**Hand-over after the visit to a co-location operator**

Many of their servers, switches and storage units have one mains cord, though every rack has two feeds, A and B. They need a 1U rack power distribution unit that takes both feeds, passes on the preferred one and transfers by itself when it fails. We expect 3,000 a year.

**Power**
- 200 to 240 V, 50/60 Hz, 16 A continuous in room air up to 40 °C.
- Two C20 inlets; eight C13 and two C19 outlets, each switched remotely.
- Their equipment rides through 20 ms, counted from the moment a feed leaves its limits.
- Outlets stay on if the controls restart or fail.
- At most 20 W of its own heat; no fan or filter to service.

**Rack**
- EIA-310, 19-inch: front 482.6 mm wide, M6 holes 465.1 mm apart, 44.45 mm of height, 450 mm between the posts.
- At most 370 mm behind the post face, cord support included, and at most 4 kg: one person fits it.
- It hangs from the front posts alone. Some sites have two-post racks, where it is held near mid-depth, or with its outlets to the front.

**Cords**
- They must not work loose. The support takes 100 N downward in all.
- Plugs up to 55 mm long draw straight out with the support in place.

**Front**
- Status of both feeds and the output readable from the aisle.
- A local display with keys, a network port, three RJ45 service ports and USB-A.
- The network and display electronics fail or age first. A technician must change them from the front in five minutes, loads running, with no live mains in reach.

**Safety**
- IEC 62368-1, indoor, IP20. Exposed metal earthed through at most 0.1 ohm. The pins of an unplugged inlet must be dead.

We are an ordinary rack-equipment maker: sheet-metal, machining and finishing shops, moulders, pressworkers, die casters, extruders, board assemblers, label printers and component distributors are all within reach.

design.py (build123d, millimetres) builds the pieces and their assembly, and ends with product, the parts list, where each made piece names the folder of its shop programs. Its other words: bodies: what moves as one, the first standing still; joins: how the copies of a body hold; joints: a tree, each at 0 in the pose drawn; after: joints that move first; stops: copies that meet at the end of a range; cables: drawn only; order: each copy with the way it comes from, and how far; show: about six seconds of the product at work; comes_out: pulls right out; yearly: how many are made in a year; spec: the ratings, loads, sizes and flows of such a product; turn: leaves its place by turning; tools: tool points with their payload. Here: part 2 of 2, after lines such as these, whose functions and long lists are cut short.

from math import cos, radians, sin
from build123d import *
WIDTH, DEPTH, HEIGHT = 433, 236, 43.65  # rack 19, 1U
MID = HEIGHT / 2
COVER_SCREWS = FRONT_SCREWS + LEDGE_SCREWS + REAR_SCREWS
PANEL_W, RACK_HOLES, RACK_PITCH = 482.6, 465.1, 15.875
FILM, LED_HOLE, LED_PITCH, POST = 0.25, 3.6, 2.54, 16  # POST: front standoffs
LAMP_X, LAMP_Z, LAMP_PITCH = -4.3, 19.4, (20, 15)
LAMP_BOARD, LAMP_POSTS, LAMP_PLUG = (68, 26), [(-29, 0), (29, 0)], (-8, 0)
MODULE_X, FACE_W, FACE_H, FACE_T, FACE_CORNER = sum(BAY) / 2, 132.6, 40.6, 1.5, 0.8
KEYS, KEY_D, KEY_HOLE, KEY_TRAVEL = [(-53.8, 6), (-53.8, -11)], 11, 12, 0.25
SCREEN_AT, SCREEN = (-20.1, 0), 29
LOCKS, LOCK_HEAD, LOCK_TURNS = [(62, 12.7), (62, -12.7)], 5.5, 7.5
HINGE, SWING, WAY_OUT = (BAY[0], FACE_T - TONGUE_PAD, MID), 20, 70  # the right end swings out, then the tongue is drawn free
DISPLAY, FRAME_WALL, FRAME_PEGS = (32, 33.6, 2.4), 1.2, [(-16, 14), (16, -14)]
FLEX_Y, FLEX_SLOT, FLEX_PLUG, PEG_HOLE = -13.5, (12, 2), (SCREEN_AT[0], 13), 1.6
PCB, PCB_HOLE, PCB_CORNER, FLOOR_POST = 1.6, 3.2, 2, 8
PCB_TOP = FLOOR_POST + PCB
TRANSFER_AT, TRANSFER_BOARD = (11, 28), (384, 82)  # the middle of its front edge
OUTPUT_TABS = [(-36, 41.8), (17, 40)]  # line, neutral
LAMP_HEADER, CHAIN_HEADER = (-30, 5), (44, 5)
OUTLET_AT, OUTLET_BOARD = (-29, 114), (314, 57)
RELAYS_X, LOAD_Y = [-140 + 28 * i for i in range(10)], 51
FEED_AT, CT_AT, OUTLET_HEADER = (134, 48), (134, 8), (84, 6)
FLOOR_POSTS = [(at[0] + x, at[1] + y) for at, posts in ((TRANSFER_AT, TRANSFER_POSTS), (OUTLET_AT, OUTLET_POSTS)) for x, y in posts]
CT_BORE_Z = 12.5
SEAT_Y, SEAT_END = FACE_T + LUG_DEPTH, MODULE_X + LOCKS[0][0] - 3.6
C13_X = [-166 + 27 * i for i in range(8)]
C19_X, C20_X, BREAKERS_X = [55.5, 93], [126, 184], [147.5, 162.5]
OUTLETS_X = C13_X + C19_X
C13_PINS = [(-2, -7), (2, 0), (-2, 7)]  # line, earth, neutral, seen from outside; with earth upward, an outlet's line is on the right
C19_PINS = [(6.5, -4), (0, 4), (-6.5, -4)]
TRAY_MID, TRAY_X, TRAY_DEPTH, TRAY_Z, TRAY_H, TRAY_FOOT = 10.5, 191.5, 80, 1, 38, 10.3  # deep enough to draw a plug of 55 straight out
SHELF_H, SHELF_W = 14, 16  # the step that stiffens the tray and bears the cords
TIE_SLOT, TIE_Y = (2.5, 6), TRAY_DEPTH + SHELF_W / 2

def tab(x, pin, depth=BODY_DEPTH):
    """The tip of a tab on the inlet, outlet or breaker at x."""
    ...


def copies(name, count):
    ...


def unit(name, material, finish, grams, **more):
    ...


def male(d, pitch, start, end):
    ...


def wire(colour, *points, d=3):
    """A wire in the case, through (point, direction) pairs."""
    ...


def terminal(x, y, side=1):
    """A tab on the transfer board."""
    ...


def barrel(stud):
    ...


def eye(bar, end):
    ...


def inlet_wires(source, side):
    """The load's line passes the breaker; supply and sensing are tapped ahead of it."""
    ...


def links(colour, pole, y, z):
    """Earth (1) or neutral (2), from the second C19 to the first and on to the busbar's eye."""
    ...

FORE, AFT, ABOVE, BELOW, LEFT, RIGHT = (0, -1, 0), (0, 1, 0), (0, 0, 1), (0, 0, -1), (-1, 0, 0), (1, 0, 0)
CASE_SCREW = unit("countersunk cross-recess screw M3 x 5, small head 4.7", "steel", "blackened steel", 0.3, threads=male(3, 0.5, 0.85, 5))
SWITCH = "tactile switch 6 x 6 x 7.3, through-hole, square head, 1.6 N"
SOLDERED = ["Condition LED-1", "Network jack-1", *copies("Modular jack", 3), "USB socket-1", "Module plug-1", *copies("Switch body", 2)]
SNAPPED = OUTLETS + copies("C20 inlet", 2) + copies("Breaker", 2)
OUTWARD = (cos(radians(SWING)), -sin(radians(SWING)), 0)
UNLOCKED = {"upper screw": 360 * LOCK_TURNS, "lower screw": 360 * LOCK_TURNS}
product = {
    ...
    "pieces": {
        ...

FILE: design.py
        "Switch stem": unit(SWITCH, "pom", "grey plastic", 0.055),
        "Module screw": unit("captive countersunk cross-recess screw M3 x 10, waisted shank", "steel", "nickel", 0.5, threads=male(3, 0.5, SEAT_Y - 0.1, 10)),
        "Ear screw": unit("countersunk cross-recess screw M4 x 6, head 7.5", "steel", "blackened steel", 0.8, threads=male(4, 0.7, 1.75, 6)),

        **{name: CASE_SCREW for name in ("Cover screw", "Cradle screw", "Panel screw", "Corner screw")},
        **{name: {"bought": "ISO7045 M3x6"} for name in ("Board screw", "Lamp board screw", "Tray screw")},
        "Shell screw": {"bought": "ISO7045 M3x8"},
        "Earth screw": {"bought": "ISO7045 M4x6"},
        "Floor standoff": {"bought": "STANDOFF M3x8"},
        "Module standoff": {"bought": "STANDOFF M3x16"},
        "Lamp standoff": {"bought": "STANDOFF M3x16"},
        "Earth stud": {"bought": "STUD M4x10"},
        "Earth nut": {"bought": "ISO4032 M4"},
        "Toothed washer": unit("toothed lock washer M4, DIN 6797 A", "spring steel", "zinc steel", 0.15),
        "Tray washer": unit("toothed lock washer M3, DIN 6797 A", "spring steel", "zinc steel", 0.05),
        "Earth lug": unit("stamped crimp ring lug M4 for 2.5 mm2, uninsulated", "copper, tinned", "tin", 0.75),
    },
    "bodies": {
        "case": ["Base-1"],
        "module": ["Module faceplate-1", "Module overlay-1", "Module shell-1", "Module board-1", "Display frame-1", "Display cushion-1", "Display-1", "Traffic lamp-1", "Link lamp-1",
                   *SOLDERED, *copies("Module standoff", 3), *copies("Shell screw", 3)],
        "select key": ["Key-1", "Switch stem-1"],
        "enter key": ["Key-2", "Switch stem-2"],
        "upper screw": ["Module screw-1"],
        "lower screw": ["Module screw-2"],
    },
    "joins": [
        *[[copy, "Base-1", "press"] for copy in copies("Floor standoff", len(FLOOR_POSTS)) + copies("Lamp standoff", 2) + copies("Earth stud", 3)],
        *[[copy, "Module faceplate-1", "press"] for copy in copies("Module standoff", 3)],
        ["Earth stud-4", "Rear panel-1", "press"], *[[copy, "Rear panel-1", "snap"] for copy in SNAPPED],
        # The tabs' tips are twisted over the bars before they are soldered, and are drawn straight
        *[[bar, copy, "solder"] for bar in copies("Busbar", 2) for copy in copies("C13 outlet", 8)],
        *[[copy, "Module board-1", "solder"] for copy in SOLDERED],
        *[[copy, "Lamp board-1", "solder"] for copy in copies("Source LED", 5)],
        *[[f"Key-{i}", f"Switch stem-{i}", "press"] for i in (1, 2)],
        ["Module socket-1", "Transfer board-1", "solder"], ["Current transformer-1", "Outlet board-1", "solder"],
        ["Lamp overlay-1", "Base-1", "glue"], ["Insulating sheet-1", "Base-1", "glue"], ["Module overlay-1", "Module faceplate-1", "glue"],
        ["Display cushion-1", "Display frame-1", "glue"],
    ],
    "joints": [
        {"name": "module", "type": "turn-slide", "on": "case", "moves": "module", "at": HINGE, "axis": OUTWARD, "about": BELOW,
         "range": {"slide": [0, WAY_OUT], "turn": [0, SWING]}, "comes_out": True, "after": {**UNLOCKED, "module.turn": SWING}},
        # These screws leave the cradle's threads, but stay captive in the shell's lugs and come away with the module
        *[{"name": name, "type": "screw", "on": "case", "moves": name, "at": [MODULE_X + x, 0, MID + z], "axis": FORE, "pitch": 0.5, "range": [0, 360 * LOCK_TURNS], "comes_out": True}
          for name, (x, z) in zip(UNLOCKED, LOCKS)],
        *[{"name": name, "type": "slide", "on": "module", "moves": name, "at": [MODULE_X + x, 0, MID + z], "axis": AFT, "range": [0, KEY_TRAVEL]}
          for name, (x, z) in zip(("select key", "enter key"), KEYS)],
    ],
    "stops": [{"joint": "module.turn", "at": 0, "between": ["Module shell-1", "Module cradle-1"]}, {"joint": "module.slide", "at": 0, "between": ["Module faceplate-1", "Base-1"]}],
    "cables": [
        # Mains wires are 2.5 mm2: the earth and neutral links are hooked and soldered, the others have insulated push-on receptacles
        # The grey signal cables are sleeved for mains; receptacles, plugs and ties are left out
        *inlet_wires(0, -1), *inlet_wires(1, 1),
        wire("green", (barrel(0), AFT), ((118, 190, 15), LEFT), (tab(C19_X[1], C19_PINS[1]), AFT)), *links("green", 1, 189, 24),
        wire("green", (eye(0, 0), FORE), ((-182, 200, 17), LEFT), ((-185, 222, 15), AFT), (barrel(3), LEFT)),
        wire("blue", (terminal(*OUTPUT_TABS[1]), ABOVE), ((28, 88, 26), AFT), ((69, 150, 33), AFT), (tab(C19_X[1], C19_PINS[2]), AFT)), *links("blue", 2, 188, 11),
        wire("brown", (terminal(*OUTPUT_TABS[0]), ABOVE), ((-25, 82, 24), AFT), ((-5, 94, 21), RIGHT), ((80, 94, 21), RIGHT),
             ((OUTLET_AT[0] + CT_AT[0], OUTLET_AT[1] + CT_AT[1], PCB_TOP + CT_BORE_Z), AFT), ((OUTLET_AT[0] + FEED_AT[0], OUTLET_AT[1] + FEED_AT[1], PCB_TOP + 3), AFT)),
        *[wire("brown", ((OUTLET_AT[0] + relay, OUTLET_AT[1] + LOAD_Y, PCB_TOP + 3), AFT), ((x, 182, 18), AFT), (tab(x, (C13_PINS if x in C13_X else C19_PINS)[0]), AFT))
          for relay, x in zip(RELAYS_X, OUTLETS_X)],
        wire("grey", ((TRANSFER_AT[0] + CHAIN_HEADER[0], TRANSFER_AT[1] + CHAIN_HEADER[1], PCB_TOP + 2), ABOVE), ((67, 55, 39), AFT), ((60, 90, 30), AFT), ((56, 110, 27), AFT),
             ((OUTLET_AT[0] + OUTLET_HEADER[0], OUTLET_AT[1] + OUTLET_HEADER[1], PCB_TOP + 2), BELOW), d=4),
        wire("grey", ((LAMP_X + LAMP_PLUG[0], POST + PCB + 2, LAMP_Z), AFT), ((-15, 29, 25), ABOVE), ((TRANSFER_AT[0] + LAMP_HEADER[0], TRANSFER_AT[1] + LAMP_HEADER[1], PCB_TOP + 2), BELOW)),
        {"d": 1.5, "finish": "orange plastic", "through": [["module", [MODULE_X + SCREEN_AT[0], FACE_T + DISPLAY[2], MID + FLEX_Y], AFT],
                                                           ["module", [MODULE_X + FLEX_PLUG[0], POST - 1, MID + FLEX_PLUG[1] - 2], ABOVE]]},
    ],
    "order": [
        # The links are soldered on with the busbars, the other wires are pushed on before the cover, and the flex is plugged before the frame is set down
        {"put": ["Base-1"]},
        {"put": copies("Floor standoff", len(FLOOR_POSTS)) + copies("Earth stud", 3), "from": BELOW, "travel": 15},
        {"put": copies("Lamp standoff", 2), "from": FORE, "travel": 20},
        {"group": "lamps", "steps": [{"put": ["Lamp board-1"]}, {"put": copies("Source LED", 5), "from": FORE, "travel": 10}]},
        {"put": ["@lamps"], "path": [[0, 4, 0], [0, 0, 3], [0, 12, 0], [0, 0, 50]]},
        {"put": copies("Lamp board screw", 2), "from": AFT, "travel": 10},
        {"put": ["Lamp overlay-1"], "from": FORE, "travel": 10},
        {"put": ["Module cradle-1"], "path": [[0, 5.5, 0], [0, 0, 50]]},
        {"put": copies("Cradle screw", 4), "from": BELOW, "travel": 10},
        {"put": ["Insulating sheet-1"], "from": ABOVE, "travel": 50},
        {"group": "transfer", "steps": [{"put": ["Transfer board-1"]}, {"put": ["Module socket-1"], "from": ABOVE, "travel": 10}]},
        {"put": ["@transfer"], "path": [[0, 0, 2], [0, 8, 0], [0, 0, 50]]},
        {"group": "relays", "steps": [{"put": ["Outlet board-1"]}, {"put": ["Current transformer-1"], "from": ABOVE, "travel": 10}]},
        {"put": ["@relays"], "from": ABOVE, "travel": 50},
        {"put": copies("Board screw", len(FLOOR_POSTS)), "from": ABOVE, "travel": 40},
        {"group": "rear", "steps": [
            {"put": ["Rear panel-1"]},
            {"put": ["Earth stud-4"], "from": AFT, "travel": 15},
            *[{"put": [f"{name}-4"], "from": FORE, "travel": 15} for name in ("Toothed washer", "Earth lug", "Earth nut")],
            *[{"put": [copy], "from": AFT, "travel": 45} for copy in SNAPPED],
            {"put": copies("Busbar", 2), "from": FORE, "travel": 15}]},
        {"put": ["@rear"], "from": AFT, "travel": 45},
        {"put": copies("Panel screw", 4), "from": BELOW, "travel": 10},
        {"put": ["Corner screw-1"], "from": LEFT, "travel": 10},
        {"put": ["Corner screw-2"], "from": RIGHT, "travel": 10},
        *[{"put": copies(name, 3), "from": ABOVE, "travel": 45} for name in ("Toothed washer", "Earth lug", "Earth nut")],
        {"put": ["Cover-1"], "from": ABOVE, "travel": 15},
        {"put": copies("Cover screw", len(COVER_SCREWS)), "from": ABOVE, "travel": 10},
        {"put": ["Rack ear-1"], "from": LEFT, "travel": 15},
        {"put": copies("Ear screw", 16)[:8], "from": LEFT, "travel": 10},
        {"put": ["Rack ear-2"], "from": RIGHT, "travel": 15},
        {"put": copies("Ear screw", 16)[8:], "from": RIGHT, "travel": 10},
        {"put": ["Cord tray-1"], "from": AFT, "travel": 15},
        *[{"put": copies(name, 4), "from": AFT, "travel": 10} for name in ("Tray washer", "Tray screw")],
        *[{"put": [copy], "from": AFT, "travel": 10} for copy in ("Toothed washer-5", "Earth screw-1")],
        {"group": "face", "steps": [
            {"put": ["Module faceplate-1"]},
            {"put": copies("Module standoff", 3), "from": FORE, "travel": 20},
            {"put": ["Module overlay-1"], "from": FORE, "travel": 10}]},

        {"group": "card", "steps": [
            {"put": ["Module board-1"]},
            {"put": ["Network jack-1", "Traffic lamp-1", "Link lamp-1"], "from": FORE, "travel": 10},
            {"put": ["Condition LED-1", *copies("Modular jack", 3), "USB socket-1"], "from": FORE, "travel": 10},
            *[{"put": [f"Switch body-{i}", f"Switch stem-{i}"], "from": FORE, "travel": 10} for i in (1, 2)],
            {"put": ["Module plug-1"], "from": AFT, "travel": 10},
            {"put": [*copies("Key", 2), "Display frame-1"], "from": FORE, "travel": 10},
            *[{"put": [copy], "from": FORE, "travel": 10} for copy in ("Display cushion-1", "Display-1")],
            {"put": ["@face"], "from": FORE, "travel": 25},
            {"put": ["Module shell-1"], "from": AFT, "travel": 30},
            {"put": copies("Shell screw", 3), "from": AFT, "travel": 15}]},

        {"put": ["@card"], "turn": {"at": HINGE, "axis": BELOW, "angle": SWING}, "from": OUTWARD, "travel": WAY_OUT},
        {"put": copies("Module screw", 2), "from": FORE, "travel": 15},
    ],
    "show": [
        {"light": True, "seconds": 0.8},
        {"move": {"select key": KEY_TRAVEL}, "seconds": 0.3}, {"move": {"select key": 0}, "seconds": 0.3},
        {"move": {"enter key": KEY_TRAVEL}, "seconds": 0.3}, {"move": {"enter key": 0}, "seconds": 0.3},
        {"move": UNLOCKED, "seconds": 0.8}, {"move": {"module.turn": SWING}, "seconds": 0.7}, {"move": {"module.slide": WAY_OUT}, "seconds": 0.7},
        {"move": {"module.slide": 0}, "seconds": 0.7}, {"move": {"module.turn": 0}, "seconds": 0.7}, {"move": dict.fromkeys(UNLOCKED, 0), "seconds": 0.6},
    ],
    "spec": {
        "size": [PANEL_W, None, HEIGHT], "grams": 3450, "volts": 230, "watts": 15, "ip": 20,  # watts: its own loss; it passes on 16 A, 3680 W
        "mates": [["Rack ear-1", "rack 19 1U"], ["C20 inlet-1", "C20"], ["C13 outlet-1", "C13"], ["C19 outlet-1", "C19"], ["Network jack-1", "RJ45 jack"], ["Modular jack-1", "RJ45 jack"]],
        # The spring pins, or a blade in the notch, lift the module's right end until the faceplate can be gripped
        "swap": {"pull": FORE, "grip": "Module faceplate-1", "tools": True, "undo": copies("Module screw", 2)},
        "loads": [{"on": "Cord tray-1", "newtons": 100, "way": BELOW, "at": [TRAY_MID, DEPTH + TIE_Y, TRAY_Z + SHELF_H]}],
        "amps": {"Busbar-2": 16},
        "live": {"Busbar-2": 230},  # the neutral bar, live on a two-phase feed; the tabs and board terminals are bare too
    },
}
